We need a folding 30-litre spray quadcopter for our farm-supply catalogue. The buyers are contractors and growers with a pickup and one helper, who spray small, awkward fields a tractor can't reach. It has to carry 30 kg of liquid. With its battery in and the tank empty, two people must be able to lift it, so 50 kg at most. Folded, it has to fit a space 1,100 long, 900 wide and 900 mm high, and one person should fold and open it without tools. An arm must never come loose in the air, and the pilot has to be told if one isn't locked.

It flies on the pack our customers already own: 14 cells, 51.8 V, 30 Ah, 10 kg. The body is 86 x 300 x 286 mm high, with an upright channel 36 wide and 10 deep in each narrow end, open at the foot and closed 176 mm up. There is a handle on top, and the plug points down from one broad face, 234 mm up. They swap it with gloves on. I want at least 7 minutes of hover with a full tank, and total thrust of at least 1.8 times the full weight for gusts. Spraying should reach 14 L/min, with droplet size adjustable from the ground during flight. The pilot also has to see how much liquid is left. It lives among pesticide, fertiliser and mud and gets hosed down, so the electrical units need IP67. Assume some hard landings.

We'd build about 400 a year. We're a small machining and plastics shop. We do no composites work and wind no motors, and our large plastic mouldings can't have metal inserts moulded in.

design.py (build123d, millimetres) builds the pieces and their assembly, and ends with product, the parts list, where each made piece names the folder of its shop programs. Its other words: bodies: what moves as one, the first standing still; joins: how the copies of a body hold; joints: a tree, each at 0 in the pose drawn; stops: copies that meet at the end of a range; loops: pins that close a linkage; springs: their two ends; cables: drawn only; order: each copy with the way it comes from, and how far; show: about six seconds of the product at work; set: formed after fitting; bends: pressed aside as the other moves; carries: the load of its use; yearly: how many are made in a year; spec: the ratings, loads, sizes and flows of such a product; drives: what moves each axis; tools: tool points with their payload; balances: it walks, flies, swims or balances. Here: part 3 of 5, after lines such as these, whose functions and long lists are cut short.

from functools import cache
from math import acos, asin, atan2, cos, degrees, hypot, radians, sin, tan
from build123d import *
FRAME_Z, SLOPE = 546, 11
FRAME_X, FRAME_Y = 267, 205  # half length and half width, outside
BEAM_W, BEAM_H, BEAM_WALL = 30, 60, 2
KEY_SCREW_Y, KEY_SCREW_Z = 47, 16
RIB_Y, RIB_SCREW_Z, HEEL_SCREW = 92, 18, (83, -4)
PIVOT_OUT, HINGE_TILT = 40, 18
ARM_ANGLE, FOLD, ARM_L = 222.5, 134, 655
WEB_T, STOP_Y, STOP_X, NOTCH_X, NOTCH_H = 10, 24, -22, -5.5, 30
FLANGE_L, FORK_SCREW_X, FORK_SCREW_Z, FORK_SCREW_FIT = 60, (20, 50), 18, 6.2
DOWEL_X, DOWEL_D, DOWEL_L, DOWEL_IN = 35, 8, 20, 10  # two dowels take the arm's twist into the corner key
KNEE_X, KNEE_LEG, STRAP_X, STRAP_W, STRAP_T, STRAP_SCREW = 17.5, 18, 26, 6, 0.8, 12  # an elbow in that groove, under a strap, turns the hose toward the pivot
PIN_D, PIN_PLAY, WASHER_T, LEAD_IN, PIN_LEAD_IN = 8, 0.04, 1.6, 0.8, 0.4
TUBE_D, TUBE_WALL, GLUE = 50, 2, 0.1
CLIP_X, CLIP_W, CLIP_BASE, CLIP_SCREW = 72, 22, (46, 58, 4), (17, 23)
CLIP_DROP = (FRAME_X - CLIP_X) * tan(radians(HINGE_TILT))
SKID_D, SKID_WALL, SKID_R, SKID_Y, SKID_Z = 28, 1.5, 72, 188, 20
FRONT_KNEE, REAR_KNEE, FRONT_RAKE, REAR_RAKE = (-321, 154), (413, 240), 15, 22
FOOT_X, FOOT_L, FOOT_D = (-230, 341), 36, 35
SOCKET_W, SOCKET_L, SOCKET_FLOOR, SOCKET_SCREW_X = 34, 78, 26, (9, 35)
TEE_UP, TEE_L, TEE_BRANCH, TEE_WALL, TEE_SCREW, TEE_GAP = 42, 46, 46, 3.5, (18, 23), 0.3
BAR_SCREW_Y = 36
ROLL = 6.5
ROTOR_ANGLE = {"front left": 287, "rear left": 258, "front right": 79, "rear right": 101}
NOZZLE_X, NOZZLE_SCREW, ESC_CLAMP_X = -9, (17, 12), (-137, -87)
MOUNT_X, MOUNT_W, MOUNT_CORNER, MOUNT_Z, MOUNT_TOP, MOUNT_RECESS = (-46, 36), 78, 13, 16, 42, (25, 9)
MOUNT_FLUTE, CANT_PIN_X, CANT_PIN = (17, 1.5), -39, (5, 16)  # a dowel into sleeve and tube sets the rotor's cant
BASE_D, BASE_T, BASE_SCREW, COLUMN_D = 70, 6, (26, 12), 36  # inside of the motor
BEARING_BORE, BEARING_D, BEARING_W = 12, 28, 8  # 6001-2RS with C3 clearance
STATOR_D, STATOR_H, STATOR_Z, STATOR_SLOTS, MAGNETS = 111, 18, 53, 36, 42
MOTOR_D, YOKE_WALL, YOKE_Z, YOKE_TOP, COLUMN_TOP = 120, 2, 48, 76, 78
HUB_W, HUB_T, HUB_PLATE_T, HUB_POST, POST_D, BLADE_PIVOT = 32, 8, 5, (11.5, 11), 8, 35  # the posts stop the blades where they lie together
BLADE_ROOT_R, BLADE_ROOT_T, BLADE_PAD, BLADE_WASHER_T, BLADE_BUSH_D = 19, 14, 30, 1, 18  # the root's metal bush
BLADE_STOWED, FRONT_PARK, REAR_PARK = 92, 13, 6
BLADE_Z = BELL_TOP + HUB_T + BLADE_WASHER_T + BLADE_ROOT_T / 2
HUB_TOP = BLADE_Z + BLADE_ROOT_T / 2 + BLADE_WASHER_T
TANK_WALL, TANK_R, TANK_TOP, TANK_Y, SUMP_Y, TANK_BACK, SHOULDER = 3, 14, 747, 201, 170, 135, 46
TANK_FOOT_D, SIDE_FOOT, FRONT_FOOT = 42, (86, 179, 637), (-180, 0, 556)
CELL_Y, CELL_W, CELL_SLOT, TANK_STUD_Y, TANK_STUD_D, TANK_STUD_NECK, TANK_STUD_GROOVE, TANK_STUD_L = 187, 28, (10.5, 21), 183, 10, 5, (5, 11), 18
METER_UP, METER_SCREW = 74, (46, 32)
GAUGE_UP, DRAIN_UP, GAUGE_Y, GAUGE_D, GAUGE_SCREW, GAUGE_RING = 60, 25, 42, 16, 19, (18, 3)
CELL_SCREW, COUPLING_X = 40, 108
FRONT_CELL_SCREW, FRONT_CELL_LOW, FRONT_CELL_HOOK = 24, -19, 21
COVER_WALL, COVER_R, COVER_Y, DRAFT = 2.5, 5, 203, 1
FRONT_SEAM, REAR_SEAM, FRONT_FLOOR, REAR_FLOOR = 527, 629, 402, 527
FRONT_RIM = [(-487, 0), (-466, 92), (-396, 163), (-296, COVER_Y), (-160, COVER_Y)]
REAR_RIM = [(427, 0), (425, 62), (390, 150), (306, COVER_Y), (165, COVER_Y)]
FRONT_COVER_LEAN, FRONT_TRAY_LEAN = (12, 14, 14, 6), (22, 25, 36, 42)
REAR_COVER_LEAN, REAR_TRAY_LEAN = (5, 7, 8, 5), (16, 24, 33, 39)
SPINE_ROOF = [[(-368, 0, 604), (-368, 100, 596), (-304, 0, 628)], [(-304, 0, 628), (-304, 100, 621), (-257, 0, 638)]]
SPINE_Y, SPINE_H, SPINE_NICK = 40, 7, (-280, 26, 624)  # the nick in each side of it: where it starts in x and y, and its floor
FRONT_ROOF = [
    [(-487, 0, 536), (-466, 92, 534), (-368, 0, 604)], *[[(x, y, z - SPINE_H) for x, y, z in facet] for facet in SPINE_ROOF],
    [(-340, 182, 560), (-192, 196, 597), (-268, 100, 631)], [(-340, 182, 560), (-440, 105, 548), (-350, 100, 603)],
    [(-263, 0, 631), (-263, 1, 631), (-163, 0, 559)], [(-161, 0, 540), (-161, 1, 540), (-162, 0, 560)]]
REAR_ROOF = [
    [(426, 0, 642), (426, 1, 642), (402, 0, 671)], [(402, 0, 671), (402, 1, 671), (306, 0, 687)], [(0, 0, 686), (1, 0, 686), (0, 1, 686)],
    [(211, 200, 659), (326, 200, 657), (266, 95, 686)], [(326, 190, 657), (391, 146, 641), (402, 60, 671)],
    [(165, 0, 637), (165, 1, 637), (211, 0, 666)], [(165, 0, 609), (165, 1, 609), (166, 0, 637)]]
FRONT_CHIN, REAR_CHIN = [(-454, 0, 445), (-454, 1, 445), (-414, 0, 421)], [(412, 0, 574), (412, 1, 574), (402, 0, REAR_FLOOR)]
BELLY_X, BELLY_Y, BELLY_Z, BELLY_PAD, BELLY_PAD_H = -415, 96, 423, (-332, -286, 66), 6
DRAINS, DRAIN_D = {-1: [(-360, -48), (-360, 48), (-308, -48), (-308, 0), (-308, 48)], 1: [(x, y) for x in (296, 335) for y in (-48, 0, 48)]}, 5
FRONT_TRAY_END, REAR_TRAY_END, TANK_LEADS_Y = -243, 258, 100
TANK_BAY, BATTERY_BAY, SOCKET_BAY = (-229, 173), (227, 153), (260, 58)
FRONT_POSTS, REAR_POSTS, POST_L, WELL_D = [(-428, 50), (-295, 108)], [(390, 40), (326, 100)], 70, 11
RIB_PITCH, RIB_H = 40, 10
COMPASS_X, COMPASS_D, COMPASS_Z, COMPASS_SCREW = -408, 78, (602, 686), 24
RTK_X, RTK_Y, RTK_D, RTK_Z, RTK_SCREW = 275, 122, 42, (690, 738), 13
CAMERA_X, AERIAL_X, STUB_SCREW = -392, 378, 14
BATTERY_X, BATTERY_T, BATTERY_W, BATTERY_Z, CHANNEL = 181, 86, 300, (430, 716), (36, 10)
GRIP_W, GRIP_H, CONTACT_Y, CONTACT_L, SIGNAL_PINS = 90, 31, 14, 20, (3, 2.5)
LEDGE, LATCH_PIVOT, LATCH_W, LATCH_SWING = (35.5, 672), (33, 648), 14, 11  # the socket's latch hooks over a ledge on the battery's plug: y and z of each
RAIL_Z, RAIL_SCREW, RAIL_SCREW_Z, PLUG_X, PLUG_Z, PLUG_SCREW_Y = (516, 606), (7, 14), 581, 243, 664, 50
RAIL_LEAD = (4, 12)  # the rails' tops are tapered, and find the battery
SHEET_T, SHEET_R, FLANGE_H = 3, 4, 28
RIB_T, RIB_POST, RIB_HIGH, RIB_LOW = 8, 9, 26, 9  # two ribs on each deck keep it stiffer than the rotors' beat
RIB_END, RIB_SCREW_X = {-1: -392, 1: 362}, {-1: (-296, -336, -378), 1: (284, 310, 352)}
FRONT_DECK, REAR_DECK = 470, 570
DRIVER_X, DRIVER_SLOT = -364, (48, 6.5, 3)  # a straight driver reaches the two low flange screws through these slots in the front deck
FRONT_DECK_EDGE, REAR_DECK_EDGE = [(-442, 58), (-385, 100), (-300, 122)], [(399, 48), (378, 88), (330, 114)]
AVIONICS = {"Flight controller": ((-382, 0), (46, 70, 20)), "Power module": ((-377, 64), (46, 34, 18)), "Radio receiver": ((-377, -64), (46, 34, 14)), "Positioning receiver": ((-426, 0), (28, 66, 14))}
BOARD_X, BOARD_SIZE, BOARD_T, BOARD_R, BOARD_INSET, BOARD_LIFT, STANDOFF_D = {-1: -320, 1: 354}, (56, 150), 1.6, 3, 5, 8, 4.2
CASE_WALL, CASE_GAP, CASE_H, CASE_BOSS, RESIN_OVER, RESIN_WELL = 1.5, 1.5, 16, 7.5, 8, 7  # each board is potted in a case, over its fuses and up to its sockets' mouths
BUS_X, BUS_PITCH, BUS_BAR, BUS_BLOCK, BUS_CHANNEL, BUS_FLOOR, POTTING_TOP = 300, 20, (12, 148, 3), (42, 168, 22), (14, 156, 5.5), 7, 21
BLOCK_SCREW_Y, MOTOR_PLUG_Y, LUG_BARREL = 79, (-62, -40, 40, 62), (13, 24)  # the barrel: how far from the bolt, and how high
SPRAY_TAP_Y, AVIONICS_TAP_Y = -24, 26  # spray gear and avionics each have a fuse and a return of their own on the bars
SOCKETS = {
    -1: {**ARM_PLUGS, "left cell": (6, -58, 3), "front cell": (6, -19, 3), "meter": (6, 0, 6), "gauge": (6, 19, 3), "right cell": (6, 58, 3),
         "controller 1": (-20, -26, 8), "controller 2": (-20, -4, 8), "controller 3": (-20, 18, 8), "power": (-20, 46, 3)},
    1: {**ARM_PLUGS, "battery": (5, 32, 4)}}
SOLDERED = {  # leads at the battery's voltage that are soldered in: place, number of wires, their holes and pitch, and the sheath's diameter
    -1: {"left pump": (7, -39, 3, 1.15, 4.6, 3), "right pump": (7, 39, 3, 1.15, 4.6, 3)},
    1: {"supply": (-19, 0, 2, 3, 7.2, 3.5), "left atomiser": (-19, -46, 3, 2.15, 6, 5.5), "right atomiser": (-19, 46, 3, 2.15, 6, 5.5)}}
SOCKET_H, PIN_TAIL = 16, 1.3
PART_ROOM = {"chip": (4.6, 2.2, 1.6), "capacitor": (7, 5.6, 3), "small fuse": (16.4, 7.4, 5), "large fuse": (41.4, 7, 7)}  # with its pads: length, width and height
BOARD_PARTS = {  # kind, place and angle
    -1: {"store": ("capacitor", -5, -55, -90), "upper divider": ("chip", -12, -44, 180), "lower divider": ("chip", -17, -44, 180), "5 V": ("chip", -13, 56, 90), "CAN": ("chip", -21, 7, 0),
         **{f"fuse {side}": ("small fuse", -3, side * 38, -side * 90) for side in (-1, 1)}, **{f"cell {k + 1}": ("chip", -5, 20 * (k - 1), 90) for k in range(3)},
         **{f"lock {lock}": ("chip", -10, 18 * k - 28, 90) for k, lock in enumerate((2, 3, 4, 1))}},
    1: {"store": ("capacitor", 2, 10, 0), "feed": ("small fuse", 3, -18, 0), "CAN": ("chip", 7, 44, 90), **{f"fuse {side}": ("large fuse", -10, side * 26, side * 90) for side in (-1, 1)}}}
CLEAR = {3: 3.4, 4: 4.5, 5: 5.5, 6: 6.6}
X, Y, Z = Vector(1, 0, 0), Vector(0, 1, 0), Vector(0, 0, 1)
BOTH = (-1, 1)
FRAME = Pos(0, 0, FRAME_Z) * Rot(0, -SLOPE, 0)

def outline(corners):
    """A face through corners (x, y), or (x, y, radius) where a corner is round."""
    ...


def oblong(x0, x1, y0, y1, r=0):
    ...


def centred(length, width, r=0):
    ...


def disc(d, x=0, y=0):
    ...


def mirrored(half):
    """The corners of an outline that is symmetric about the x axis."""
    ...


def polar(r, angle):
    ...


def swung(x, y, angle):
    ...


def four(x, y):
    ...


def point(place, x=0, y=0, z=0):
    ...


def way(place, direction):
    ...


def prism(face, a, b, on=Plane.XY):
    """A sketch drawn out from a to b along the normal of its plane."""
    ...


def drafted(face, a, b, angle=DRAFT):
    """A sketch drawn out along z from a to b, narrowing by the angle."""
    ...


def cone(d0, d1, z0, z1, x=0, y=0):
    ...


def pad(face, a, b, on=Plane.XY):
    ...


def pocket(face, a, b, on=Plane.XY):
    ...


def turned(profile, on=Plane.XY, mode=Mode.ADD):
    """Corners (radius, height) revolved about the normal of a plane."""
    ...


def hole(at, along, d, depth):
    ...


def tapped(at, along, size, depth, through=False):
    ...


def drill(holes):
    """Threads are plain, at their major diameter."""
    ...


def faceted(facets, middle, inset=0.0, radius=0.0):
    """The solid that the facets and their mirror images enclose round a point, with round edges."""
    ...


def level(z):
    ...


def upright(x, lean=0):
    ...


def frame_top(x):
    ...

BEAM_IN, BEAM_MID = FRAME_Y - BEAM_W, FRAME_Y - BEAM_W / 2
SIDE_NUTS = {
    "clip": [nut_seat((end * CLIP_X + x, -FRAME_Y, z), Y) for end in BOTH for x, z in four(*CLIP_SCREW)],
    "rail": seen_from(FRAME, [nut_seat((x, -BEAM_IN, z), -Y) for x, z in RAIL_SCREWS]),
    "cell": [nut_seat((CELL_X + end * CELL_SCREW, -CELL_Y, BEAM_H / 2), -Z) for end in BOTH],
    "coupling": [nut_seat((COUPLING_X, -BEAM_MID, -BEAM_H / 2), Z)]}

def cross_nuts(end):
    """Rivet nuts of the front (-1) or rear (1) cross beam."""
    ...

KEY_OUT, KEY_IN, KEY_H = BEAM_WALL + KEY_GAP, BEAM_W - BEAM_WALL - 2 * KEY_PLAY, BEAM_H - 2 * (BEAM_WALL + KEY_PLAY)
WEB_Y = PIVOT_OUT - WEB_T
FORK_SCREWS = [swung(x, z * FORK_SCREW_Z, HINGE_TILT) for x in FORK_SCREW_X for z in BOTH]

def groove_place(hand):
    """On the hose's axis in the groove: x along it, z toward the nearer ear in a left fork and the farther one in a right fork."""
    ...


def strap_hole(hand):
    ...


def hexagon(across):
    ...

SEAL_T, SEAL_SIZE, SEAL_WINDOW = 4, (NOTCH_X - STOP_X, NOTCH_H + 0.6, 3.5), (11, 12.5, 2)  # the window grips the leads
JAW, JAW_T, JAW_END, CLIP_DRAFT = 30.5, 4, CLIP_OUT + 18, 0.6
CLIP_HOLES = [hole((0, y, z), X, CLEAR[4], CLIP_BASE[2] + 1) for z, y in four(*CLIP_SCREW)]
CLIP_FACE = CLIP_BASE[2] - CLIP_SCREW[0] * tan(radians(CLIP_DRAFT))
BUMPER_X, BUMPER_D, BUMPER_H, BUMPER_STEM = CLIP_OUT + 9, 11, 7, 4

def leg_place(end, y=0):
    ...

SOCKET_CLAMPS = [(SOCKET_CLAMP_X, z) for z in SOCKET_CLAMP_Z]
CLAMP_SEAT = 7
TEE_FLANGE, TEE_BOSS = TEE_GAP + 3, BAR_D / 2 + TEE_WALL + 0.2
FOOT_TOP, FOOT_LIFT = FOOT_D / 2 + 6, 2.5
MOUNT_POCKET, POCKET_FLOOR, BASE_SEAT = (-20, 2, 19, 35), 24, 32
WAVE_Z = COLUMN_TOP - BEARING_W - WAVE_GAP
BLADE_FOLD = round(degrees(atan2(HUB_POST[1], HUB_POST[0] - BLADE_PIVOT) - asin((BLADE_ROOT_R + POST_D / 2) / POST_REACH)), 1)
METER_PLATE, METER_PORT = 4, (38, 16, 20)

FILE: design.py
def make_flow_meter():
    with BuildPart() as meter:
        pad(centred(106, 78, 8), 0, METER_PLATE)
        add(drafted(centred(66, 70, 10), METER_PLATE, 32, 8))
        for side in BOTH:
            pad(disc(18, side * METER_PORT[1], METER_PORT[2]), -METER_PORT[0], METER_PORT[0], Plane.YZ)
            drill([hole((-METER_PORT[0], side * METER_PORT[1], METER_PORT[2]), X, 9, 2 * METER_PORT[0])])
        drill([hole((x, y, METER_PLATE), -Z, CLEAR[4], METER_PLATE) for x, y in four(*METER_SCREW)])
    return meter.part


GAUGE_FLANGE, GAUGE_GROOVE, DRAIN_BORE, DRAIN_CAP = 4.5, 2.2, 12, (24, 16)


def sump_flange():
    """Two screws draw it and its O-ring on to the tank's moulded outside."""
    bore, cord = GAUGE_RING
    with BuildPart() as flange:
        pad(centred(32, 2 * GAUGE_SCREW + 12, 9), 0, GAUGE_FLANGE)
        pocket(disc(bore + 2.8 * cord) - disc(bore - 0.1), 0, GAUGE_GROOVE)
        drill([hole((0, side * GAUGE_SCREW, GAUGE_FLANGE), -Z, CLEAR[4], GAUGE_FLANGE) for side in BOTH])
    return flange.part


def make_level_gauge():
    flange = sump_flange()
    with BuildPart() as gauge:
        add(flange)
        turned([(0, 7), (9, 7), (12, GAUGE_FLANGE), (GAUGE_D / 2 - 0.3, GAUGE_FLANGE), (GAUGE_D / 2 - 0.3, 0), (GAUGE_D / 2 - 0.5, -14), (5, -17), (5, -172, 2), (0, -172)])
    return gauge.part


def make_tank_drain():
    """Drawn with its cap on."""
    flange, (d, high), r = sump_flange(), DRAIN_CAP, GAUGE_D / 2 - 0.3
    with BuildPart() as drain:
        add(flange)
        turned([(0, -TANK_WALL), (r - 0.4, -TANK_WALL), (r, 0), (r, GAUGE_FLANGE + 1), (d / 2, GAUGE_FLANGE + 1), (d / 2, high, 1.5), (0, high)])
        with Locations((0, 0, GAUGE_FLANGE + 1)):
            with PolarLocations(d / 2 + 1, 8):
                Cylinder(2.5, high, align=(Align.CENTER, Align.CENTER, Align.MIN), mode=Mode.SUBTRACT)
        drill([hole((0, 0, -TANK_WALL), Z, DRAIN_BORE, high)])
    return drain.part


def make_gauge_ring():
    with BuildPart() as ring:
        Torus(sum(GAUGE_RING) / 2, GAUGE_RING[1] / 2)
    return ring.part


CELL_KEEPER = tapped((-CELL_SLOT[0] / 2, -CELL_W / 2, 3.2 - TANK_STUD_GROOVE[1]), Y, 5, CELL_W, through=True)


def make_side_load_cell():
    """Drawn under the tank's stud. The screw through its head crosses the stud's groove, and holds the tank down without bearing on it."""
    drop, half = frame_top(SIDE_FOOT[0]) - SIDE_FOOT[2], CELL_W / 2
    seat = Plane((0, 0, drop), x_dir=way(FRAME, X), z_dir=way(FRAME, Z))
    with BuildPart() as cell:
        pad(outline([(-16, drop), (20, drop + 6), (20, 0, 2), (-20, 0, 2), (-20, -8)]), -half, half, Plane.XZ)
        pad(centred(2 * CELL_SCREW + 12, CELL_W - 4, 4), 0, 4, seat)
        pocket(oblong(-10, 12, -28, -20, 4), -half, half, Plane.XZ)
        pocket(centred(*CELL_SLOT, CELL_SLOT[0] / 2), 0, -22)
        for x in (-9, 7):
            pad(disc(5, x, -35), -half - 1, half + 1, Plane.XZ)  # the heads of its cover's screws
        drill([CELL_KEEPER, *[hole(point(seat.location, end * CELL_SCREW, 0, 4), -seat.z_dir, CLEAR[4], 4) for end in BOTH]])
    return cell.part


FRONT_CELL, FRONT_CELL_T = FRAME * Plane((BEAM_W - FRAME_X, 0, 0), x_dir=Y, z_dir=X).location, 8


def make_front_load_cell():
    x, _, z = FRONT_FOOT
    seat, half = Plane(FRONT_CELL), FRONT_CELL_SCREW + 6
    with BuildPart() as cell:
        pad(oblong(-half, half, -BEAM_H / 2, BEAM_H / 2 + 4), 0, 4, seat)
        pad(oblong(-half, half, BEAM_H / 2, BEAM_H / 2 + 4), 0, -FRONT_CELL_HOOK, seat)
        pad(outline([(seat.origin.X + 4, seat.origin.Z - 12), (x + 9, z - 22), (x + 9, z), (x - 27, z), (x - 27, z - 14), (seat.origin.X, seat.origin.Z + 12)]), -16, 16, Plane.XZ)
        pocket(oblong(x - 12, x + 20, -10, 10, 9), z - FRONT_CELL_T, z - 50)
        pocket(Pos(x, 0) * centred(CLEAR[6] + 5, CLEAR[6], CLEAR[6] / 2), z, z - FRONT_CELL_T)
        drill([hole(point(FRAME, *h["at"]), way(FRAME, -h["along"]), CLEAR[4], 4) for h in cross_nuts(-1)["cell"]])
    return cell.part


COUPLING_DROP = 19


def make_hose_coupling():
    with BuildPart() as coupling:
        pad(oblong(-7, 22, -9, 9, 3), 0, -4)
        pad(oblong(8, 20, -6, 6), -4, -COUPLING_DROP)
        turned([(4.5, -22), (9, -22), (9, -14), (7.5, -14), (7.5, 14), (9, 14), (9, 22), (4.5, 22)], Plane((14, 0, -COUPLING_DROP), z_dir=Y))
        drill([hole((0, 0, -4), Z, CLEAR[4], 4), hole((14, -22, -COUPLING_DROP), Y, 9, 44)])
    return coupling.part


# ---- Covers. Each is a skin less the same skin set in by its wall
def walls(rim, seam, leans, up):
    """Facets that lean in from the rim, upward (1) or downward (-1)."""
    facets = []
    for (a, b), lean in zip(zip(rim, rim[1:]), leans):
        inward = Vector(b[1] - a[1], a[0] - b[0]).normalized() * (-1 if rim[0][0] > 0 else 1)
        facets.append([(*a, seam), (*b, seam), tuple(Vector(*a, seam) + inward * (50 * tan(radians(lean))) + Z * 50 * up)])
    return facets


def bay(x0, x1, half, inset):
    """An upright opening in a cover, wider toward its top."""
    return drafted(oblong(x0 - inset - 3.5, x1 + inset + 3.5, -half - inset - 3.5, half + inset + 3.5, 6 + inset), 720, 520)


def pedestal(x, y, d, top, inset):
    r = d / 2 + 3 - inset
    return Pos(x, y) * Solid.revolve(Plane.XZ * outline([(0, top - inset), (r, top - inset, 3 - inset), (r + 2.5, top - 70), (0, top - 70)]), 360, Axis.Z)


def spine_nicks(inset):
    x, y, floor = SPINE_NICK
    return [drafted(oblong(x - inset, x + 40, side * (y - inset), side * (SPINE_Y + 4 + inset), 3 + inset), floor + 20, floor - inset, 2) for side in BOTH]


@cache
def cover_skin(end, inset=0.0):
    """The front (-1) or rear (1) upper cover as one solid, running on below its rim."""
    if end < 0:
        skin = faceted([*walls(FRONT_RIM, FRONT_SEAM, FRONT_COVER_LEAN, 1), *FRONT_ROOF, level(FRONT_SEAM - 30)], (-330, 0, 560), inset, COVER_R - inset)
        side = [(0, SPINE_Y, 600), (1, SPINE_Y, 600), (0, SPINE_Y - 6, 640)]
        spine = faceted([*SPINE_ROOF, FRONT_ROOF[0], FRONT_ROOF[-2], side, upright(COMPASS_X), level(FRONT_SEAM)], (-330, 0, 560), inset + 0.01, COVER_R - inset)
        return skin.fuse(spine, pedestal(COMPASS_X, 0, COMPASS_D, COMPASS_Z[0], inset)).cut(bay(TANK_BAY[0], 0, TANK_BAY[1], inset), *spine_nicks(inset))
    skin = faceted([*walls(REAR_RIM, REAR_SEAM, REAR_COVER_LEAN, 1), *REAR_ROOF, level(REAR_SEAM - 50)], (300, 0, 650), inset, COVER_R - inset)
    skin = skin.fuse(*[pedestal(RTK_X, side * RTK_Y, RTK_D + 8, RTK_Z[0], inset) for side in BOTH])
    return skin.cut(bay(0, *BATTERY_BAY, inset), bay(0, *SOCKET_BAY, inset))


def under_cover(end):
    """All that lies below an upper cover's rim: the seam, and the frame's top."""
    if end < 0:
        x = (FRONT_SEAM - frame_top(0)) / tan(radians(SLOPE))
        return prism(outline([(-600, 300), (-600, FRONT_SEAM), (x, FRONT_SEAM), (0, frame_top(0)), (0, 300)]), -300, 300, Plane.XZ)
    x = (REAR_SEAM - frame_top(0)) / tan(radians(SLOPE))
    return prism(outline([(0, 400), (0, frame_top(0)), (x, REAR_SEAM), (600, REAR_SEAM), (600, 400)]), -300, 300, Plane.XZ)


def posts(end):
    return [(x, side * y) for x, y in (FRONT_POSTS if end < 0 else REAR_POSTS) for side in BOTH]


def deck(end):
    return FRONT_DECK if end < 0 else REAR_DECK


def wells(end, seat, up, grow):
    """The screw wells of a cover (up = 1) or tray (-1), from the face that the screw's head bears on."""
    d = WELL_D + 2 * grow
    return [cone(d, d + 240 * tan(radians(DRAFT)), seat - up * grow, seat + up * (120 - grow), x, y) for x, y in posts(end)]


COMPASS_SCREWS = [(COMPASS_X + x, y) for x, y in (polar(COMPASS_SCREW, a) for a in (0, 120, 240))]
RTK_SCREWS = [(RTK_X + end * RTK_SCREW, side * RTK_Y) for side in BOTH for end in BOTH]
LEAD_NOTCH = [(-24, 600), (24, 600), (23, 654, 5), (-23, 654, 5)]


def upper_cover(end):
    seat = deck(end) + SHEET_T + POST_L + COVER_WALL
    skin, room = cover_skin(end), cover_skin(end, COVER_WALL).cut(*wells(end, seat, 1, COVER_WALL))
    top, screws, leads = (COMPASS_Z[0], COMPASS_SCREWS, [(COMPASS_X, 0)]) if end < 0 else (RTK_Z[0], RTK_SCREWS, [(RTK_X, side * RTK_Y) for side in BOTH])
    with BuildPart() as cover:
        add(skin)
        add([room, under_cover(end), *wells(end, seat, 1, 0)], mode=Mode.SUBTRACT)
        drill([hole((x, y, seat), -Z, CLEAR[4], COVER_WALL + 1) for x, y in posts(end)])
        drill([hole((x, y, top), -Z, d, COVER_WALL + 1) for spots, d in ((screws, CLEAR[3]), (leads, 9)) for x, y in spots])
        if end > 0:
            pocket(outline(LEAD_NOTCH), SOCKET_BAY[0] - 5, SOCKET_BAY[0] + 10, Plane.YZ)
    return cover.part


def make_front_cover():
    return upper_cover(-1)


def make_rear_cover():
    return upper_cover(1)


@cache
def tray_skin(end, inset=0.0):
    """The front (-1) or rear (1) tray as one solid, running on above its rim."""
    if end > 0:
        return faceted([*walls(REAR_RIM, REAR_SEAM, REAR_TRAY_LEAN, -1), REAR_CHIN, level(REAR_FLOOR), level(REAR_SEAM + 20), upright(REAR_TRAY_END, -2)], (330, 0, 590), inset, COVER_R - inset)
    skin = faceted([*walls(FRONT_RIM, FRONT_SEAM, FRONT_TRAY_LEAN, -1), FRONT_CHIN, level(BELLY_Z), level(FRONT_SEAM + 20), upright(FRONT_TRAY_END, 2)], (-340, 0, 480), inset, COVER_R - inset)
    belly = [level(FRONT_FLOOR), level(BELLY_Z + 20), [(BELLY_X, 0, BELLY_Z), (BELLY_X, 1, BELLY_Z), (BELLY_X + 2, 0, FRONT_FLOOR)], upright(FRONT_TRAY_END - 14, 2),
             [(0, BELLY_Y, BELLY_Z), (1, BELLY_Y, BELLY_Z), (0, BELLY_Y - 2, FRONT_FLOOR)], [(BELLY_X, 36, BELLY_Z), (BELLY_X + 2, 35, FRONT_FLOOR), (-330, BELLY_Y, BELLY_Z)]]
    x0, x1, half = BELLY_PAD
    step = drafted(oblong(x0 + inset, x1 - inset, inset - half, half - inset, 8 - inset), FRONT_FLOOR + 8, FRONT_FLOOR - BELLY_PAD_H + inset, 3)
    return skin.fuse(faceted(belly, (-340, 0, 420), inset, COVER_R - inset), step).clean()


def over_tray(end):
    """All that lies above a tray's rim: the seam, the cross beam, and the way for each arm's leads."""
    edge = (point(FRAME, end * FRAME_X, 0, -BEAM_H / 2), point(FRAME, end * FRAME_X, 0, BEAM_H / 2))
    if end < 0:
        corners = [(-600, FRONT_SEAM), (-296, FRONT_SEAM), (-292, 474), (edge[0].X - 4, 474), (edge[0].X - 3.5, edge[0].Z - 1), (0, edge[0].Z - 1), (0, 700), (-600, 700)]
    else:
        corners = [(600, REAR_SEAM), (298, REAR_SEAM), (295, 576), (edge[0].X + 3, 576), (edge[0].X + 2.5, edge[0].Z - 4), (0, edge[0].Z - 4), (0, 800), (600, 800)]
    above = prism(outline(corners), -300, 300, Plane.XZ)
    notch = outline([(-14, 480), (-13, 444, 5), (13, 444, 5), (14, 480)])  # for the tank's leads
    return above.fuse(*[Pos(0, side * TANK_LEADS_Y) * prism(notch, FRONT_TRAY_END - 12, FRONT_TRAY_END + 5, Plane.YZ) for side in BOTH]) if end < 0 else above


PLUG_IN, PLUG_OUT, PLUG_MID = 8, 16, 453
FEED_THROUGHS = [Pos(FRONT_TRAY_END, side * TANK_LEADS_Y, FRAME_Z) * Rot(0, 2, 0) * Pos(0, 0, PLUG_MID - FRAME_Z) for side in BOTH]


def make_feed_through():
    """It sits in a notch of the front tray's back wall; the tank's leads are unplugged here."""
    with BuildPart() as block:
        pad(centred(25, 17, 5), -PLUG_IN, PLUG_OUT - 10, Plane.YZ)
        for x in (0, -COVER_WALL - 1.6):
            pad(centred(32, 21, 3), x, x + 1.5, Plane.YZ)
        for y, z in four(6, 4.2):
            pad(disc(9 if y > 0 > z else 6.5, y, z), 0, PLUG_OUT, Plane.YZ)  # the large one is the pump's
    return block.part


def ribs(end):
    floor, middle = (FRONT_FLOOR, -340) if end < 0 else (REAR_FLOOR, 306)
    blade = outline([(-0.8, floor - BELLY_PAD_H), (0.8, floor - BELLY_PAD_H), (0.55, floor + COVER_WALL + RIB_H), (-0.55, floor + COVER_WALL + RIB_H)])
    return [*[Pos(middle + k * RIB_PITCH, 0) * prism(blade, -200, 200, Plane.XZ) for k in ((0, 1.5) if end < 0 else (-0.5, 0))],
            *[Pos(0, k * RIB_PITCH) * prism(blade, middle - 150, middle + 150, Plane.YZ) for k in (-1.8, -0.6, 0.6, 1.8)]]


def tray(end):
    seat, (x, floor) = deck(end) - COVER_WALL, (CAMERA_X, FRONT_FLOOR) if end < 0 else (AERIAL_X, REAR_FLOOR)
    skin, room = tray_skin(end), tray_skin(end, COVER_WALL).cut(*wells(end, seat, -1, COVER_WALL)).cut(*ribs(end))
    with BuildPart() as shell:
        add(skin)
        add([room, over_tray(end), *wells(end, seat, -1, 0)], mode=Mode.SUBTRACT)
        drill([hole((x, y, seat), Z, CLEAR[4], COVER_WALL + 1) for x, y in posts(end)])
        drill([hole((x, y, floor), Z, d, COVER_WALL + 1) for y, d in ((-STUB_SCREW, CLEAR[3]), (0, 8), (STUB_SCREW, CLEAR[3]))])
        drill([hole((i, j, floor - BELLY_PAD_H), Z, DRAIN_D, BELLY_PAD_H + COVER_WALL + 1) for i, j in DRAINS[end]])
    return shell.part


def make_front_tray():
    return tray(-1)


def make_rear_tray():
    return tray(1)


COMPASS_HOLES = [tapped((x - COMPASS_X, y, 0), Z, 3, 7) for x, y in COMPASS_SCREWS]
RTK_HOLES = [tapped((end * RTK_SCREW, 0, 0), Z, 3, 7) for end in BOTH]
STUB_HOLES = [tapped((0, side * STUB_SCREW, 0), -Z, 3, 6.5) for side in BOTH]


def antenna(d, height, holes):
    with BuildPart() as housing:
        turned([(0, 0), (d / 2 - 1.5, 0), (d / 2 - 1.5, 2), (d / 2, 2), (d / 2 - 0.3, height, 3), (0, height)])
        drill(holes)
    return housing.part


def make_compass_antenna():
    return antenna(COMPASS_D, COMPASS_Z[1] - COMPASS_Z[0], COMPASS_HOLES)


def make_precision_antenna():
    return antenna(RTK_D, RTK_Z[1] - RTK_Z[0], RTK_HOLES)


def make_camera():
    with BuildPart() as camera:
        pad(outline([(-22, 0), (18, 0), (18, -9), (4, -14, 6), (-10, -62), (-36, -56)]), -19, 19, Plane.XZ)
        pad(outline([(-38, -55, 2), (-7, -62, 2), (-12, -84, 3), (-43, -78, 3)]), -21, 21, Plane.XZ)
        turned([(0, 0), (8, 0), (8, 3), (6, 3), (5, 1.5), (0, 2.5)], Plane((-39, 0, -66), z_dir=(-1, 0, 0.2)))
        drill(STUB_HOLES)
    return camera.part


def make_aerial():
    with BuildPart() as aerial:
        pad(outline([(-18, 0), (22, 0), (40, -66), (22, -69), (20, -84, 3), (8, -84, 3), (0, -26, 8), (-18, -14)]), -19, 19, Plane.XZ)
        drill(STUB_HOLES)
    return aerial.part


# ---- Battery and electrics
def make_battery():
    (z0, z1), half, thick, plug_x = BATTERY_Z, BATTERY_W / 2, BATTERY_T / 2, PLUG_X - BATTERY_X
    with BuildPart() as battery:
        pad(centred(BATTERY_T, BATTERY_W, 5), z0, z1)
        fillet(battery.faces().sort_by(Axis.Z)[0].edges(), 3)
        pocket(centred(BATTERY_T + 2, BATTERY_W + 2) - centred(BATTERY_T - 1.2, BATTERY_W - 1.2, 4.4), z0 + 18, z0 + 19)  # the seam of its foot
        pocket(outline([(14, z1 + 1), (thick + 1, z1 + 1), (thick + 1, z1 - 12)]), -half, half, Plane.XZ)
        pad(outline([(thick - 1, PLUG_Z), (plug_x + 13, PLUG_Z), (plug_x + 13, z1 - 26, 4), (thick - 1, z1 - 14)]), -32, 32, Plane.XZ)
        pad(outline([(31, PLUG_Z), (LEDGE[0] - 2, PLUG_Z), (LEDGE[0], PLUG_Z + 4), LEDGE, (31, LEDGE[1])]), plug_x - 9, plug_x + 9, Plane.YZ)
        for side in BOTH:
            pocket(oblong(-CHANNEL[0] / 2, CHANNEL[0] / 2, side * (half - CHANNEL[1]), side * (half + 1)), z0, RAIL_Z[1])
            pocket(oblong(-thick - 1, -thick + 16, z1 - 46, z1 - 18, 4), side * (half - 4), side * (half + 1), Plane.XZ)
        pocket(oblong(-CHANNEL[0] / 2, CHANNEL[0] / 2, -half, half), z0, z0 + 7)
        # the handle bridges a well for four gloved fingers
        pocket(centred(BATTERY_T - 10, GRIP_W, 8), z1, z1 + 7 - GRIP_H)
        pad(outline([(-64, z1), (64, z1), (56, z1 + 13, 5), (-56, z1 + 13, 5)]) - oblong(-GRIP_W / 2, GRIP_W / 2, z1 - 1, z1 + 7), -12, 12, Plane.YZ)
        pad(disc(14, -20, 100), z1, z1 + 2)  # its switch
        turned([(0, 0), (7, 0), (7, 16, 4), (0, 16)], Plane((thick, 14 - half, z1 - 32), z_dir=X))  # its breather
        with Locations(*[(plug_x, side * CONTACT_Y, PLUG_Z - CONTACT_L / 2) for side in BOTH]):
            Box(14, 3, CONTACT_L)
        for x, y in four(*SIGNAL_PINS):
            pad(disc(1.5, plug_x + x, y), PLUG_Z, PLUG_Z - 9)
    return battery.part


RAIL_W, RAIL_H, RAIL_FLOOR = CHANNEL[0] + 0.2, BEAM_IN - BATTERY_W / 2 + CHANNEL[1] - 0.5, 3.5  # with its draft, 0.15 a side is left in the channel


def rail_plan(low, high, inset):
    half, (across, along) = RAIL_W / 2 - inset, RAIL_LEAD
    return outline([(-half, low, 2), (half, low, 2), (half, high - along), (half - across, high, 2), (across - half, high, 2), (-half, high - along)])


def make_battery_rail():
    """Drawn about its screws, standing on the beam; the battery's shoulder rests on its upper end."""
    low, high = (z - RAIL_SCREW_Z for z in RAIL_Z)
    top = high + (RAIL_H - CHANNEL[1]) * tan(radians(0.6))
    with BuildPart() as rail:
        add(drafted(rail_plan(low, top, 0), 0, RAIL_H, 0.6))
        for y0, y1 in ((low + 3.2, -44), (-41, -23)):
            add(drafted(oblong(3 - RAIL_W / 2, RAIL_W / 2 - 3, y0, y1, 2), RAIL_H, RAIL_FLOOR, 0.6), mode=Mode.SUBTRACT)
        add(drafted(rail_plan(-20, high - 3, 3), RAIL_H, RAIL_FLOOR, 0.6), mode=Mode.SUBTRACT)
        pocket(outline([(high - RAIL_LEAD[1], RAIL_H), (high + RAIL_LEAD[1], RAIL_H), (high + RAIL_LEAD[1], RAIL_H - 2 * RAIL_LEAD[0])]), -RAIL_W, RAIL_W, Plane.YZ)
        add([cone(CLEAR[4], CLEAR[4] + 0.2, 0, RAIL_FLOOR, x, y) for x, y in four(*RAIL_SCREW)], mode=Mode.SUBTRACT)
    return rail.part


PLUG_SEAT, SOCKET_Y, SOCKET_BACK = FRAME * Pos(FRAME_X - BEAM_W / 2, 0, BEAM_H / 2), 31, PLUG_X + 10


def make_battery_socket():
    """Its sprung contacts float 1 mm each way and grip the battery's two blades; the rails carry and locate the battery."""
    (y, z), front, floor = LATCH_PIVOT, PLUG_X - 13, PLUG_Z - CONTACT_L - 2
    with BuildPart() as socket:
        pad(centred(26, 2 * PLUG_SCREW_Y + 12, 4), 0, 4, Plane(PLUG_SEAT))
        pad(outline([(front, frame_top(front) + 2), (SOCKET_BACK, frame_top(SOCKET_BACK) + 2), (SOCKET_BACK, PLUG_Z - 1), (front, PLUG_Z - 1)]), -SOCKET_Y, SOCKET_Y, Plane.XZ)
        for side in BOTH:
            pocket(Pos(PLUG_X, side * CONTACT_Y) * centred(16.5, 7), PLUG_Z, floor)
            for leaf in BOTH:
                pad(Pos(PLUG_X, side * CONTACT_Y + leaf * 1.9) * centred(11, 0.8), floor, PLUG_Z - 4)
        drill([hole((PLUG_X + i, j, PLUG_Z - 1), -Z, 3.5, 10) for i, j in four(*SIGNAL_PINS)])
        # the latch's cheeks and pin
        pad(oblong(SOCKET_Y - 1, y + 6, z - 6, z + 6, 3), front, SOCKET_BACK, Plane.YZ)
        pocket(oblong(y - 5, y + 7, z - 7, z + 7), PLUG_X - LATCH_W / 2 - 0.2, PLUG_X + LATCH_W / 2 + 0.2, Plane.YZ)
        pad(disc(4, y, z), front, SOCKET_BACK, Plane.YZ)
        drill([hole(point(PLUG_SEAT, 0, side * PLUG_SCREW_Y, 4), way(PLUG_SEAT, -Z), CLEAR[4], 4) for side in BOTH])
    return socket.part


def make_battery_latch():
    """The socket's spring holds it in; the battery's ledge pushes its ramp aside, and a thumb lets it go."""
    (y, z), (edge, ledge) = LATCH_PIVOT, LEDGE
    toe = swung(SOCKET_Y - y, -12, LATCH_SWING)
    with BuildPart() as latch:
        pad(outline([(y + toe[0], z + toe[1]), (y + 5, z - 12, 2), (edge + 7, z + 6, 8), (edge + 7, ledge + 22, 8), (edge + 9, ledge + 34, 2), (edge + 4, ledge + 35, 2), (edge + 0.5, ledge + 10), (edge - 3.2, ledge + 1.3),
                     (edge - 3.2, ledge + 0.3), (edge + 0.5, ledge + 0.3), (edge + 0.5, PLUG_Z - 2), (SOCKET_Y, PLUG_Z - 2), (SOCKET_Y, z + 6), (y - 4.5, z, 4), (y, z - 7)]), PLUG_X - LATCH_W / 2, PLUG_X + LATCH_W / 2, Plane.YZ)
        pocket(disc(4.2, y, z), PLUG_X - LATCH_W, PLUG_X + LATCH_W, Plane.YZ)
    return latch.part


BOARD_HOLES = four(BOARD_SIZE[0] / 2 - BOARD_INSET, BOARD_SIZE[1] / 2 - BOARD_INSET)


def board_screws(end):
    return [(BOARD_X[end] + x, y) for x, y in BOARD_HOLES]


def unit_holes(name):
    long, wide, _ = AVIONICS[name][1]
    return [tapped((end * (long / 2 - 6), end * (wide / 2 - 6), 0), Z, 3, 6) for end in BOTH]


def deck_holes(end):
    """Holes (x, y, diameter) in a bracket's deck."""
    holes = [*[(x, y, CLEAR[4]) for x, y in posts(end)], *[(x, y, STANDOFF_D) for x, y in board_screws(end)], *[(x, side * RIB_Y, CLEAR[4]) for x in RIB_SCREW_X[end] for side in BOTH], (BOARD_X[end], 0, 30)]
    if end < 0:
        return [*holes, *[(x + h["at"].X, y + h["at"].Y, CLEAR[3]) for name, ((x, y), _) in AVIONICS.items() for h in unit_holes(name)]]
    return [*holes, *[(BUS_X, side * BLOCK_SCREW_Y, CLEAR[4]) for side in BOTH]]


def deck_heel(end):
    """Where the deck's underside meets the cross beam's face, and the angle of the bend there."""
    corner = point(FRAME, end * FRAME_X, 0, 0)
    return corner.X - (deck(end) - corner.Z) * tan(radians(SLOPE)), 90 - end * SLOPE


BRACKET_HALF = 100


def deck_plan(end, back):
    """A bracket's outline from above, carried on past its bend as far as back."""
    x, edge = deck_heel(end)[0], FRONT_DECK_EDGE if end < 0 else REAR_DECK_EDGE
    plan = outline(mirrored([*[(*corner, 6) for corner in edge], (x + end * 22, edge[-1][1], 6), (x + end * 12, BRACKET_HALF), (back, BRACKET_HALF)]))
    return plan if end > 0 else plan.cut(*[Pos(DRIVER_X, side * HEEL_SCREW[0]) * centred(*DRIVER_SLOT) for side in BOTH]).face()


def bracket(end):
    (x, angle), z, top = deck_heel(end), deck(end), point(FRAME, end * FRAME_X, 0, FLANGE_H)
    inside, edge = top + way(FRAME, X) * end * SHEET_T, FRONT_DECK_EDGE if end < 0 else REAR_DECK_EDGE
    heel = x + end * SHEET_T * tan(radians(angle / 2))
    section = outline([(edge[0][0], z), (x, z, SHEET_R + SHEET_T), (top.X, top.Z), (inside.X, inside.Z), (heel, z + SHEET_T, SHEET_R), (edge[0][0], z + SHEET_T)])
    plan = deck_plan(end, x - end * 20)
    with BuildPart() as sheet:
        pad(section, -BRACKET_HALF, BRACKET_HALF, Plane.XZ)
        pad(plan & oblong(x + end * 10, edge[0][0], -200, 200), z, z + SHEET_T)
        pocket(oblong(x + end * 10, edge[0][0] + end, -200, 200) - plan, z, z + SHEET_T)
        drill([hole((i, j, z), Z, d, SHEET_T) for i, j, d in deck_holes(end)])
        drill([hole(point(FRAME, *h["at"]), way(FRAME, X) * end, 5, SHEET_T + 1) for h in cross_nuts(end)["bracket"]])
    return sheet.part


def make_front_bracket():
    return bracket(-1)


def make_rear_bracket():
    return bracket(1)


def before_flange(end, ahead, height):
    """x and z of a place before a bracket's flange, at this height on the beam."""
    spot = point(FRAME, end * (FRAME_X + SHEET_T + ahead), 0, height)
    return spot.X, spot.Z


def rib_plan(end):
    foot, heel = deck(end) + SHEET_T, before_flange(end, 0, -16)
    return outline([(RIB_END[end], foot), (heel[0] + end * 6, foot), heel, before_flange(end, 0, FLANGE_H), (*before_flange(end, RIB_POST, FLANGE_H), 2),
                    (*before_flange(end, RIB_POST, RIB_SCREW_Z - 9), 3), (RIB_SCREW_X[end][0], foot + RIB_HIGH, 10), (RIB_END[end], foot + RIB_LOW, 3)])


def rib_holes(end):
    return [*[tapped((x, deck(end) + SHEET_T, 0), Y, 4, 8.5) for x in RIB_SCREW_X[end]], hole((*before_flange(end, RIB_POST, RIB_SCREW_Z), 0), (*polar(-end, SLOPE), 0), CLEAR[4], RIB_POST + 1)]


def deck_rib(end):
    """Drawn flat: its y is the height."""
    with BuildPart() as rib:
        pad(rib_plan(end), -RIB_T / 2, RIB_T / 2)
        drill(rib_holes(end))
    return rib.part


def make_deck_rib():
    return deck_rib(-1)


def make_rear_rib():
    return deck_rib(1)


def avionics_unit(name):
    long, wide, high = AVIONICS[name][1]
    with BuildPart() as unit:
        pad(centred(long, wide, 3), 0, high)
        chamfer(unit.edges().group_by(Axis.Z)[-1], 1.2)
        with Locations((0, 0, high)):
            with GridLocations(long / 2, 14, 2, int(wide // 16)):
                Box(6, 10, 8, mode=Mode.SUBTRACT)  # keyed sockets
        drill(unit_holes(name))
    return unit.part


def board(end):
    with BuildPart() as card:
        pad(centred(*BOARD_SIZE, BOARD_R), 0, BOARD_T)
        drill([hole((x, y, 0), Z, 3.2, BOARD_T) for x, y in BOARD_HOLES])
        for x, y, wires, d, pitch, _ in SOLDERED[end].values():
            with Locations((x, y)):
                with GridLocations(pitch, pitch, 1, wires):
                    Hole(d / 2)
    return card.part


def make_front_board():
    return board(-1)


def make_rear_board():
    return board(1)


BOARD_SEAT = BOARD_LIFT - SHEET_T  # above the deck, on which the case stands

def case_body(inset, top=CASE_H):
    """The case's outside set in by so much; it widens toward its rim."""
    out = CASE_GAP + CASE_WALL - inset + top * tan(radians(DRAFT))
    return drafted(centred(BOARD_SIZE[0] + 2 * out, BOARD_SIZE[1] + 2 * out, BOARD_R + out), top, inset)


def case_bosses():
    return [cone(CASE_BOSS + 0.2, CASE_BOSS, CASE_WALL - 0.5, BOARD_SEAT, x, y) for x, y in BOARD_HOLES]


def make_board_case():
    """The board rests on its four bosses, which slip over the deck's standoffs."""
    with BuildPart() as case:
        add(case_body(0))
        add(case_body(CASE_WALL), mode=Mode.SUBTRACT)
        add(case_bosses())
        drill([hole((x, y, 0), Z, STANDOFF_D + 0.4, BOARD_SEAT + 1) for x, y in BOARD_HOLES])
    return case.part


def socket_outline(x, y, poles):
    """JST JWPF, about the middle of its pins."""
    rows = 1 + poles // 6
    return Pos(x - 1.15, y) * centred(4 + 4.7 * rows, 2 * poles / rows + 2.4 + 0.8 * rows)


def board_resin(end):
    """Plugs keep a well open at each screw while it is poured."""
    # it closes round the sockets, the soldered leads and every part; the parts' rooms are boxes
    top, level = BOARD_SEAT + BOARD_T, BOARD_SEAT + BOARD_T + RESIN_OVER
    with BuildPart() as resin:
        add(case_body(CASE_WALL, level))
        add(case_bosses(), mode=Mode.SUBTRACT)
        pocket(centred(*BOARD_SIZE, BOARD_R), BOARD_SEAT, top)
        drill([hole((x, y, level), -Z, RESIN_WELL, RESIN_OVER) for x, y in BOARD_HOLES])
        for socket in SOCKETS[end].values():
            pocket(socket_outline(*socket), BOARD_SEAT - PIN_TAIL, level)
        for kind, x, y, angle in BOARD_PARTS[end].values():
            long, wide, high = PART_ROOM[kind]
            pocket(Pos(x, y) * Rot(0, 0, angle) * centred(long, wide), BOARD_SEAT - PIN_TAIL * (kind == "large fuse"), top + high)
        for x, y, wires, _, pitch, sheath in SOLDERED[end].values():
            drill([hole((x, y + side * pitch / 2, level), -Z, sheath, RESIN_OVER) for side in (BOTH if wires == 2 else [0])])
    return resin.part


# The bars lie in the block's two channels, with a wall between them, and are potted with their bolts. Bolt and nut clamp each lug metal to metal.
BLOCK_HOLES = [tapped((0, side * BLOCK_SCREW_Y, 0), Z, 4, 10) for side in BOTH]
BOLT_POCKETS = [hole((pole * BUS_PITCH / 2, 0, BUS_FLOOR), -Z, 10, 3) for pole in BOTH]


def bus_channel(pole):
    return Pos(pole * BUS_PITCH / 2, 0) * centred(*BUS_CHANNEL)


def make_bus_block():
    with BuildPart() as block:
        pad(centred(*BUS_BLOCK[:2], 4), 0, BUS_BLOCK[2])
        for pole in BOTH:
            pocket(bus_channel(pole), BUS_BLOCK[2], BUS_FLOOR)
        drill([*BLOCK_HOLES, *BOLT_POCKETS])
    return block.part


def make_bus_bar():
    with BuildPart() as bar:
        pad(centred(*BUS_BAR[:2], 2), 0, BUS_BAR[2])
        drill([hole((0, 0, 0), Z, CLEAR[5], BUS_BAR[2])])
    return bar.part


MOTOR_PLUG, TAP_POST, LUG_T, LUG_D, CONE_WASHER_T = (12, 24), (13, 44, 15), 2, 11, 1.2  # the taps: diameter, height of a fuse holder and of a terminal


def make_potting():
    """Drawn on top of a bar."""
    with BuildPart() as resin:
        pad(centred(*BUS_CHANNEL), 0, POTTING_TOP - BUS_FLOOR - BUS_BAR[2])
        drill([hole((0, y, 0), Z, d, BUS_BLOCK[2]) for y, d in (*[(y, MOTOR_PLUG[0]) for y in MOTOR_PLUG_Y], (SPRAY_TAP_Y, TAP_POST[0]), (AVIONICS_TAP_Y, TAP_POST[0]), (LUG_BARREL[0], LUG_D))])
        pocket(oblong(-LUG_D / 2, LUG_D / 2, -LUG_D / 2, LUG_BARREL[0], 3), 0, LUG_T)
        pocket(disc(LUG_D), 0, LUG_T + CONE_WASHER_T)
        pocket(hexagon(8), 0, LUG_T + CONE_WASHER_T + 4.7)
        pocket(disc(5), 0, 12 - BUS_BAR[2])
    return resin.part


def make_motor_plug():
    """One pole each, so that the mates pass every hole on the leads' way."""
    d, high = MOTOR_PLUG
    with BuildPart() as plug:
        pad(disc(d), 0, high)
        pocket(disc(d - 3), high, high - 4)
    return plug.part


def make_tap_fuse():
    d, high, _ = TAP_POST
    with BuildPart() as holder:
        turned([(0, 0), (d / 2, 0), (d / 2, high - 14), (d / 2 - 1, high - 13), (d / 2, high - 12), (d / 2, high - 3), (3, high), (0, high)])
    return holder.part


def make_cable_lug():
    with BuildPart() as lug:
        pad(oblong(-LUG_D / 2, LUG_D / 2, -LUG_D / 2, LUG_BARREL[0], 3), 0, LUG_T)
        pad(disc(LUG_D, 0, LUG_BARREL[0]), 0, LUG_BARREL[1])
        drill([hole((0, 0, 0), Z, 5.3, LUG_T)])
    return lug.part


INLINE_PLUG, PUMP_PLUG = (12, 36, 5.5), (9, 28, 4)  # diameter, length, lead


def inline_plug(d, length, lead):
    """Both halves, mated."""
    r, half = d / 2, length / 2
    with BuildPart() as pair:
        turned([(lead / 2, -half), (r - 1.5, -half), (r, 5 - half), (r, -0.4), (r - 0.5, 0), (r, 0.4), (r, half - 5), (r - 1.5, half), (lead / 2, half)])
    return pair.part


# ---- Standard parts
HEADS = {"ISO4762": {3: (5.5, 3, 2.5), 4: (7, 4, 3), 5: (8.5, 5, 4), 6: (10, 6, 5)}, "ISO7380": {3: (5.7, 1.65, 2), 4: (7.6, 2.2, 2.5), 5: (9.5, 2.75, 3), 6: (10.5, 3.3, 4)}}


def screw(standard, size, length):
    d, high, key = HEADS[standard][size]
    crown = [(d / 2, 0.9 * high), (0.45 * d, high)] if standard == "ISO4762" else [(d / 2, 0.15 * high), (0.42 * d, 0.6 * high), (0.62 * key, high)]
    with BuildPart() as bolt:
        turned([(0, -length), (0.38 * size, -length), (size / 2, 0.12 * size - length), (size / 2, 0), (d / 2, 0), *crown, (0, high)])
        pocket(hexagon(key), high, 0.45 * high)
    return bolt.part


def make_foot_screw():
    with BuildPart() as bolt:
        turned([(0, -16), (0.4, -16), (2.1, -12.6), (2.1, 0), (4, 0), (4, 2), (2.6, 3.5), (0, 3.5)])
    return bolt.part


def lock_nut(size, across, high, whole):
    with BuildPart() as nut:
        pad(hexagon(across), 0, high)
        pad(disc(0.93 * across), high, whole)
        drill([hole((0, 0, 0), Z, size, whole)])
    return nut.part


def dowel(d, length):
    with BuildPart() as pin:
        turned([(0, 0), (0.4 * d, 0), (d / 2, 0.1 * d), (d / 2, length - 0.1 * d), (0.4 * d, length), (0, length)])
    return pin.part


def spacer(face, bore, length):
    with BuildPart() as post:
        pad(face, 0, length)
        drill([hole((0, 0, 0), Z, bore, length)])
    return post.part


def plug(d, length):
    with BuildPart() as pin:
        pad(disc(d), 0, length)
    return pin.part


# ---- Where each copy goes, in the order of assembly
PLACES, BODIES, JOINS, JOINTS, STOPS, LOOPS, DRIVES, BENDS, SPRINGS, CABLES = {}, {"frame": []}, [], [], [], [], [], [], [], []
STEPS = [[]]
HERE = Location()
OVER = Rot(180, 0, 0)


def put(name, places, comes=Z, body="frame", travel=40, on=None, by=None, with_last=False):
    """Fits copies of a piece. They come along a direction of their own, and may be joined to another copy."""
    names, last = [], None
    for place in places if isinstance(places, list) else [places]:
        PLACES.setdefault(name, []).append(place)
        names.append(f"{name}-{len(PLACES[name])}")
        BODIES.setdefault(body, []).append(names[-1])
        direction = way(place, comes)
        if with_last or last and (direction - last).length < 1e-6:
            STEPS[-1][-1]["put"].append(names[-1])
        else:
            STEPS[-1].append({"put": [names[-1]], "from": list(direction), "travel": travel})
        last = direction
        JOINS.extend([[names[-1], on, by]] if on else [])
    return names if isinstance(places, list) else names[0]


def aside():
    STEPS.append([])


def bring(group, direction, travel):
    steps = STEPS.pop()
    STEPS[-1] += [{"group": group, "steps": steps}, {"put": ["@" + group], "from": list(direction), "travel": travel}]


def facing(at, direction):
    return Plane(Vector(at), z_dir=Vector(direction)).location


def mouths(place, holes, lift=0.0):
    """Places over these holes, with z pointing out of them."""
    return [place * facing(h["at"] - h["along"] * lift, -h["along"]) for h in holes]


def hinge(name, on, moves, place, **more):
    JOINTS.append({"name": name, "type": "hinge", "on": on, "moves": moves, "at": list(place.position), "axis": list(way(place, Z)), **more})


class Corner:
    """The coordinates of one corner: the frame's edge, the fork, the arm and its motor set."""

    def __init__(self, name, end, side, turn):
        self.name, self.end, self.side, self.hand = name, end, side, "left" if side < 0 else "right"
        self.key = FRAME * turn * Pos(-FRAME_X, -FRAME_Y)
        self.fork = self.key * Pos(0, -PIVOT_OUT) * Rot(0, -side * HINGE_TILT, 0)
        self.up = 1 if way(self.fork, Z).Z > 0 else -1
        self.upright = HERE if self.up > 0 else OVER
        self.arm = self.fork * Rot(0, 0, ARM_ANGLE)
        self.unit = self.arm * Pos(ARM_L, 0) * Rot(-side * ROLL, 0, 0) * self.upright
        self.nozzle = self.unit * Pos(NOZZLE_X, 0)
        self.rotor = self.unit * Rot(0, 0, ROTOR_ANGLE[name])
        self.body, self.sense = name + " arm", end * side
        self.hose = -side  # the side of the hinge, along its z, that has the hose's groove; the leads keep to the other
        self.groove = self.fork * groove_place(self.hose)
        # before the arm folds, both blades are laid back along it, a little away from the body
        turn = 1 if ROTOR_ANGLE[name] < 180 else -1
        self.stowed = {name + " rotor": 180 - 90 * turn - ROTOR_ANGLE[name] + self.sense * (FRONT_PARK if end < 0 else REAR_PARK), name + " blade 1": turn * BLADE_STOWED, name + " blade 2": -turn * BLADE_STOWED}


CORNERS = [Corner("front left", -1, -1, HERE), Corner("front right", -1, 1, OVER), Corner("rear left", 1, -1, Rot(0, 180, 0)), Corner("rear right", 1, 1, Rot(0, 0, 180))]
CORNERS[2].ahead, CORNERS[3].ahead = CORNERS[:2]


def handed(holes, side):
    """Holes of the left beam, on that side."""
    return [{**h, "at": Vector(h["at"].X, -side * h["at"].Y, h["at"].Z), "along": Vector(h["along"].X, -side * h["along"].Y, h["along"].Z)} for h in holes]


def fit_cross_beam(end):
    beam = put("Front beam" if end < 0 else "Rear beam", FRAME)
    put("Rivet nut", [place * OVER for seats in cross_nuts(end).values() for place in mouths(FRAME, seats)], -Z, on=beam, by="stake")
    for c in CORNERS:
        if c.end == end:
            c.key_copy = put("Corner key", c.key, -Y, travel=70, on=beam, by="glue")
    put("Screw M5x12", [c.key * facing((0, KEY_SCREW_Y, z * KEY_SCREW_Z), -X) for c in CORNERS if c.end == end for z in BOTH])


def fit_frame():
    beams = {}
    fit_cross_beam(-1)
    for side, name in ((-1, "Left beam"), (1, "Right beam")):
        beam = beams[side] = put(name, FRAME, X, travel=70)
        put("Rivet nut", [place * OVER for seats in SIDE_NUTS.values() for place in mouths(FRAME, handed(seats, side))], -Z, on=beam, by="stake")
    aside()
    fit_cross_beam(1)
    bring("rear end", way(FRAME, X), 70)
    for c in CORNERS:
        JOINS.append([c.key_copy, beams[c.side], "glue"])
        put("Fork dowel", [c.key * facing((DOWEL_X, KEY_OUT + DOWEL_IN, z * FORK_SCREW_Z), -Y) for z in BOTH], on=c.key_copy, by="press")
        c.fork_copy = put(c.hand.title() + " fork", c.fork, -Y)
        put("Button screw M6x25", [c.fork * facing((x, WEB_Y, -c.side * z), -Y) for x, z in FORK_SCREWS], travel=80)
        if c.end > 0:
            elbow = put("Hinge elbow", c.groove * Pos(KNEE_X, 0), -Y)
            put("Elbow strap", c.groove * Pos(STRAP_X, 0) * Rot(0, 90 - 90 * c.hose, 0), -Y, on=elbow, by="clamp")
            put("Button screw M3x8", mouths(c.fork, [strap_hole(c.hose)], STRAP_T))
        put("Cable seal", c.fork * Plane(((STOP_X + NOTCH_X) / 2, PIVOT_OUT - SEAL_T / 2, 0), x_dir=X, z_dir=-Y * c.hose).location, -X, on=c.fork_copy, by="glue")
        clip = c.key * Plane((FRAME_X - CLIP_X, 0, 0), x_dir=-Y, z_dir=X * c.side).location
        c.clip = put("Arm clip", clip, X)
        c.bumpers = put("Clip bumper", [clip * facing((BUMPER_X, jaw * JAW - CLIP_DROP, 0), -Y * jaw) for jaw in BOTH], travel=12, on=c.clip, by="snap")
        put("Button screw M4x12", mouths(clip, [{**h, "at": h["at"] + X * (CLIP_FACE + 0.02), "along": -X} for h in CLIP_HOLES]))
    for side in BOTH:
        put("Side load cell", Pos(SIDE_FOOT[0], side * CELL_Y, SIDE_FOOT[2]))
        put("Button screw M4x12", mouths(FRAME, handed(SIDE_NUTS["cell"], side), 4))
        rail = Plane((BATTERY_X, side * BEAM_IN, RAIL_SCREW_Z), x_dir=X * side, z_dir=-Y * side).location
        put("Battery rail", rail)
        put("Button screw M4x12", mouths(FRAME, handed(SIDE_NUTS["rail"], side), RAIL_FLOOR), travel=70)
        put("Hose coupling", FRAME * Pos(COUPLING_X, side * BEAM_MID, -BEAM_H / 2), -Z)
        put("Button screw M4x12", mouths(FRAME, handed(SIDE_NUTS["coupling"], side), 4))
    put("Front load cell", HERE, way(FRAME, Vector(1, 0, 1).normalized()))
    put("Button screw M4x12", mouths(FRAME, cross_nuts(-1)["cell"], 4))
    socket = put("Battery socket", HERE)
    latch = put("Battery latch", HERE, body="battery latch", with_last=True)
    hinge("battery latch", "frame", "battery latch", facing((PLUG_X, *LATCH_PIVOT), -X), range=[0, LATCH_SWING], holds_by=[latch, socket])
    put("Button screw M4x12", mouths(FRAME, cross_nuts(1)["plug"], 4))


def fit_landing_gear():
    aside()
    skids = {}
    for side in BOTH:
        skids[side] = put("Skid", Pos(0, side * SKID_Y), Y * side)
        for x in FOOT_X:
            foot = put("Foot", Pos(x, side * SKID_Y, SKID_Z))
            STEPS[-1][-1] = {"put": [foot], "along": skids[side]}
            put("Foot screw", Pos(x, side * SKID_Y, SKID_Z + FOOT_TOP))
        for end, name in ((-1, "Front socket"), (1, "Rear socket")):
            leg = leg_place(end, side * SKID_Y)
            put(name, leg, travel=60, on=skids[side], by="clamp")
            put("Screw M4x25", [leg * facing((x, CLAMP_SEAT - SOCKET_W / 2, z), -Y) for x, z in SOCKET_CLAMPS])
    for end, (x, z) in ((-1, FRONT_KNEE), (1, REAR_KNEE)):
        up = way(leg_place(end), Z)
        middle = Vector(x, 0, z) + up * TEE_UP
        put("Crossbar", Plane(middle, x_dir=up.cross(Y), z_dir=Y).location, X)
        for side in BOTH:
            halves = [Plane(middle + Y * side * SKID_Y, x_dir=up * turn, z_dir=up.cross(Y) * -side * turn).location for turn in BOTH]
            put("Tee half", halves, on=skids[side], by="clamp")
            for half, name in zip(halves, ("Screw M4x14", "Lock nut M4")):
                put(name, [half * Pos(k * TEE_SCREW[0], TEE_SCREW[1], TEE_FLANGE) for k in BOTH])
            for half, name in zip(halves, ("Screw M4x35", "Lock nut M4")):
                put(name, half * Pos(0, BAR_SCREW_Y, TEE_BOSS))
    bring("landing gear", way(FRAME, -Z), 100)
    put("Screw M6x70", [c.key * Pos(x, FRAME_Y - SKID_Y) * c.upright * Pos(0, 0, BEAM_H / 2) for c in CORNERS for x in SOCKET_SCREW_X], travel=80)


def fit_motor(c):
    arm, rotor = c.body, c.name + " rotor"
    aside()
    base = put("Motor base", c.unit, body=arm)
    for z, comes in ((MOUNT_TOP, -Z), (COLUMN_TOP - BEARING_W, Z)):
        if comes.Z > 0:
            put("Bearing spacer", c.rotor, body=rotor)
            put("Wave washer", c.unit * Pos(0, 0, WAVE_Z), body=arm)
        put("Bearing outer ring", c.unit * Pos(0, 0, z), comes, arm, on=base if comes.Z < 0 else None, by="press")
        c.inner = getattr(c, "inner", []) + [put("Bearing inner ring", c.rotor * Pos(0, 0, z), body=rotor, with_last=True)]
    stator = put("Stator", c.unit, body=arm, on=base, by="glue")
    aside()
    bell = put("Motor bell", c.rotor, body=rotor)
    shaft = put("Motor shaft", c.rotor, body=rotor, travel=60, on=bell, by="press")
    magnets = put("Magnet ring", c.rotor, -Z, rotor, on=bell, by="glue")
    bring(c.name + " bell", way(c.unit, Z), 60)
    JOINS.extend([ring, shaft, "press"] for ring in c.inner)
    put("Thrust washer", c.rotor * Pos(0, 0, MOUNT_TOP) * OVER, body=rotor)
    put("Screw M6x12", c.rotor * Pos(0, 0, MOUNT_TOP - WASHER_T) * OVER, body=rotor)
    aside()
    mount = put("Motor mount", c.unit, body=arm)
    put("Cant dowel", c.unit * Pos(CANT_PIN_X, 0, TUBE_D / 2 - TUBE_WALL - 1), body=arm, on=mount, by="press")
    bring(c.name + " mount", way(c.unit, -Z), 40)
    put("Screw M4x16", [c.unit * Pos(x, y, BASE_SEAT) * OVER for x, y in four(*BASE_SCREW)], body=arm)
    hub = put("Blade hub", c.rotor, body=rotor)
    pivots = [c.rotor * Rot(0, 0, angle) * Pos(BLADE_PIVOT, 0, BLADE_Z) for angle in (0, 180)]
    washers = put("Root washer", [p * Pos(0, 0, -BLADE_ROOT_T / 2 - BLADE_WASHER_T) for p in pivots], body=rotor)
    for k, pivot in enumerate(pivots):
        name = f"{c.name} blade {k + 1}"
        blade = put("Anticlockwise blade" if c.sense > 0 else "Clockwise blade", pivot, body=name)
        put("Blade bush", pivot * Pos(0, 0, -BLADE_ROOT_T / 2), body=name, with_last=True)
        hinge(name, rotor, name, pivot, range=[-BLADE_FOLD, BLADE_FOLD], holds_by=[washers[k], blade])
        STOPS.extend({"joint": name, "at": end * BLADE_FOLD, "between": [blade, hub]} for end in BOTH)
    put("Blade washer", [p * Pos(0, 0, BLADE_ROOT_T / 2) for p in pivots], body=rotor)
    put("Hub plate", c.rotor * Pos(0, 0, HUB_TOP), body=rotor)
    put("Button screw M4x35", [c.rotor * Pos(x, y, HUB_TOP + HUB_PLATE_T) for x, y in four(*HUB_POST)], body=rotor)
    for name, lift in (("Thrust washer", 0), ("Button screw M6x12", WASHER_T)):
        put(name, [c.rotor * Pos(end * BLADE_PIVOT, 0, HUB_TOP + HUB_PLATE_T + lift) for end in BOTH], body=rotor)
    bring(c.name + " motor", way(c.unit, Z), 60)
    hinge(rotor, arm, rotor, c.unit * Pos(0, 0, STATOR_Z))
    DRIVES.append({"joint": rotor, "by": [stator, magnets], "rated": 8, "peak": 15.5, "speed": 4750 * 6, "brake": False})
    return mount
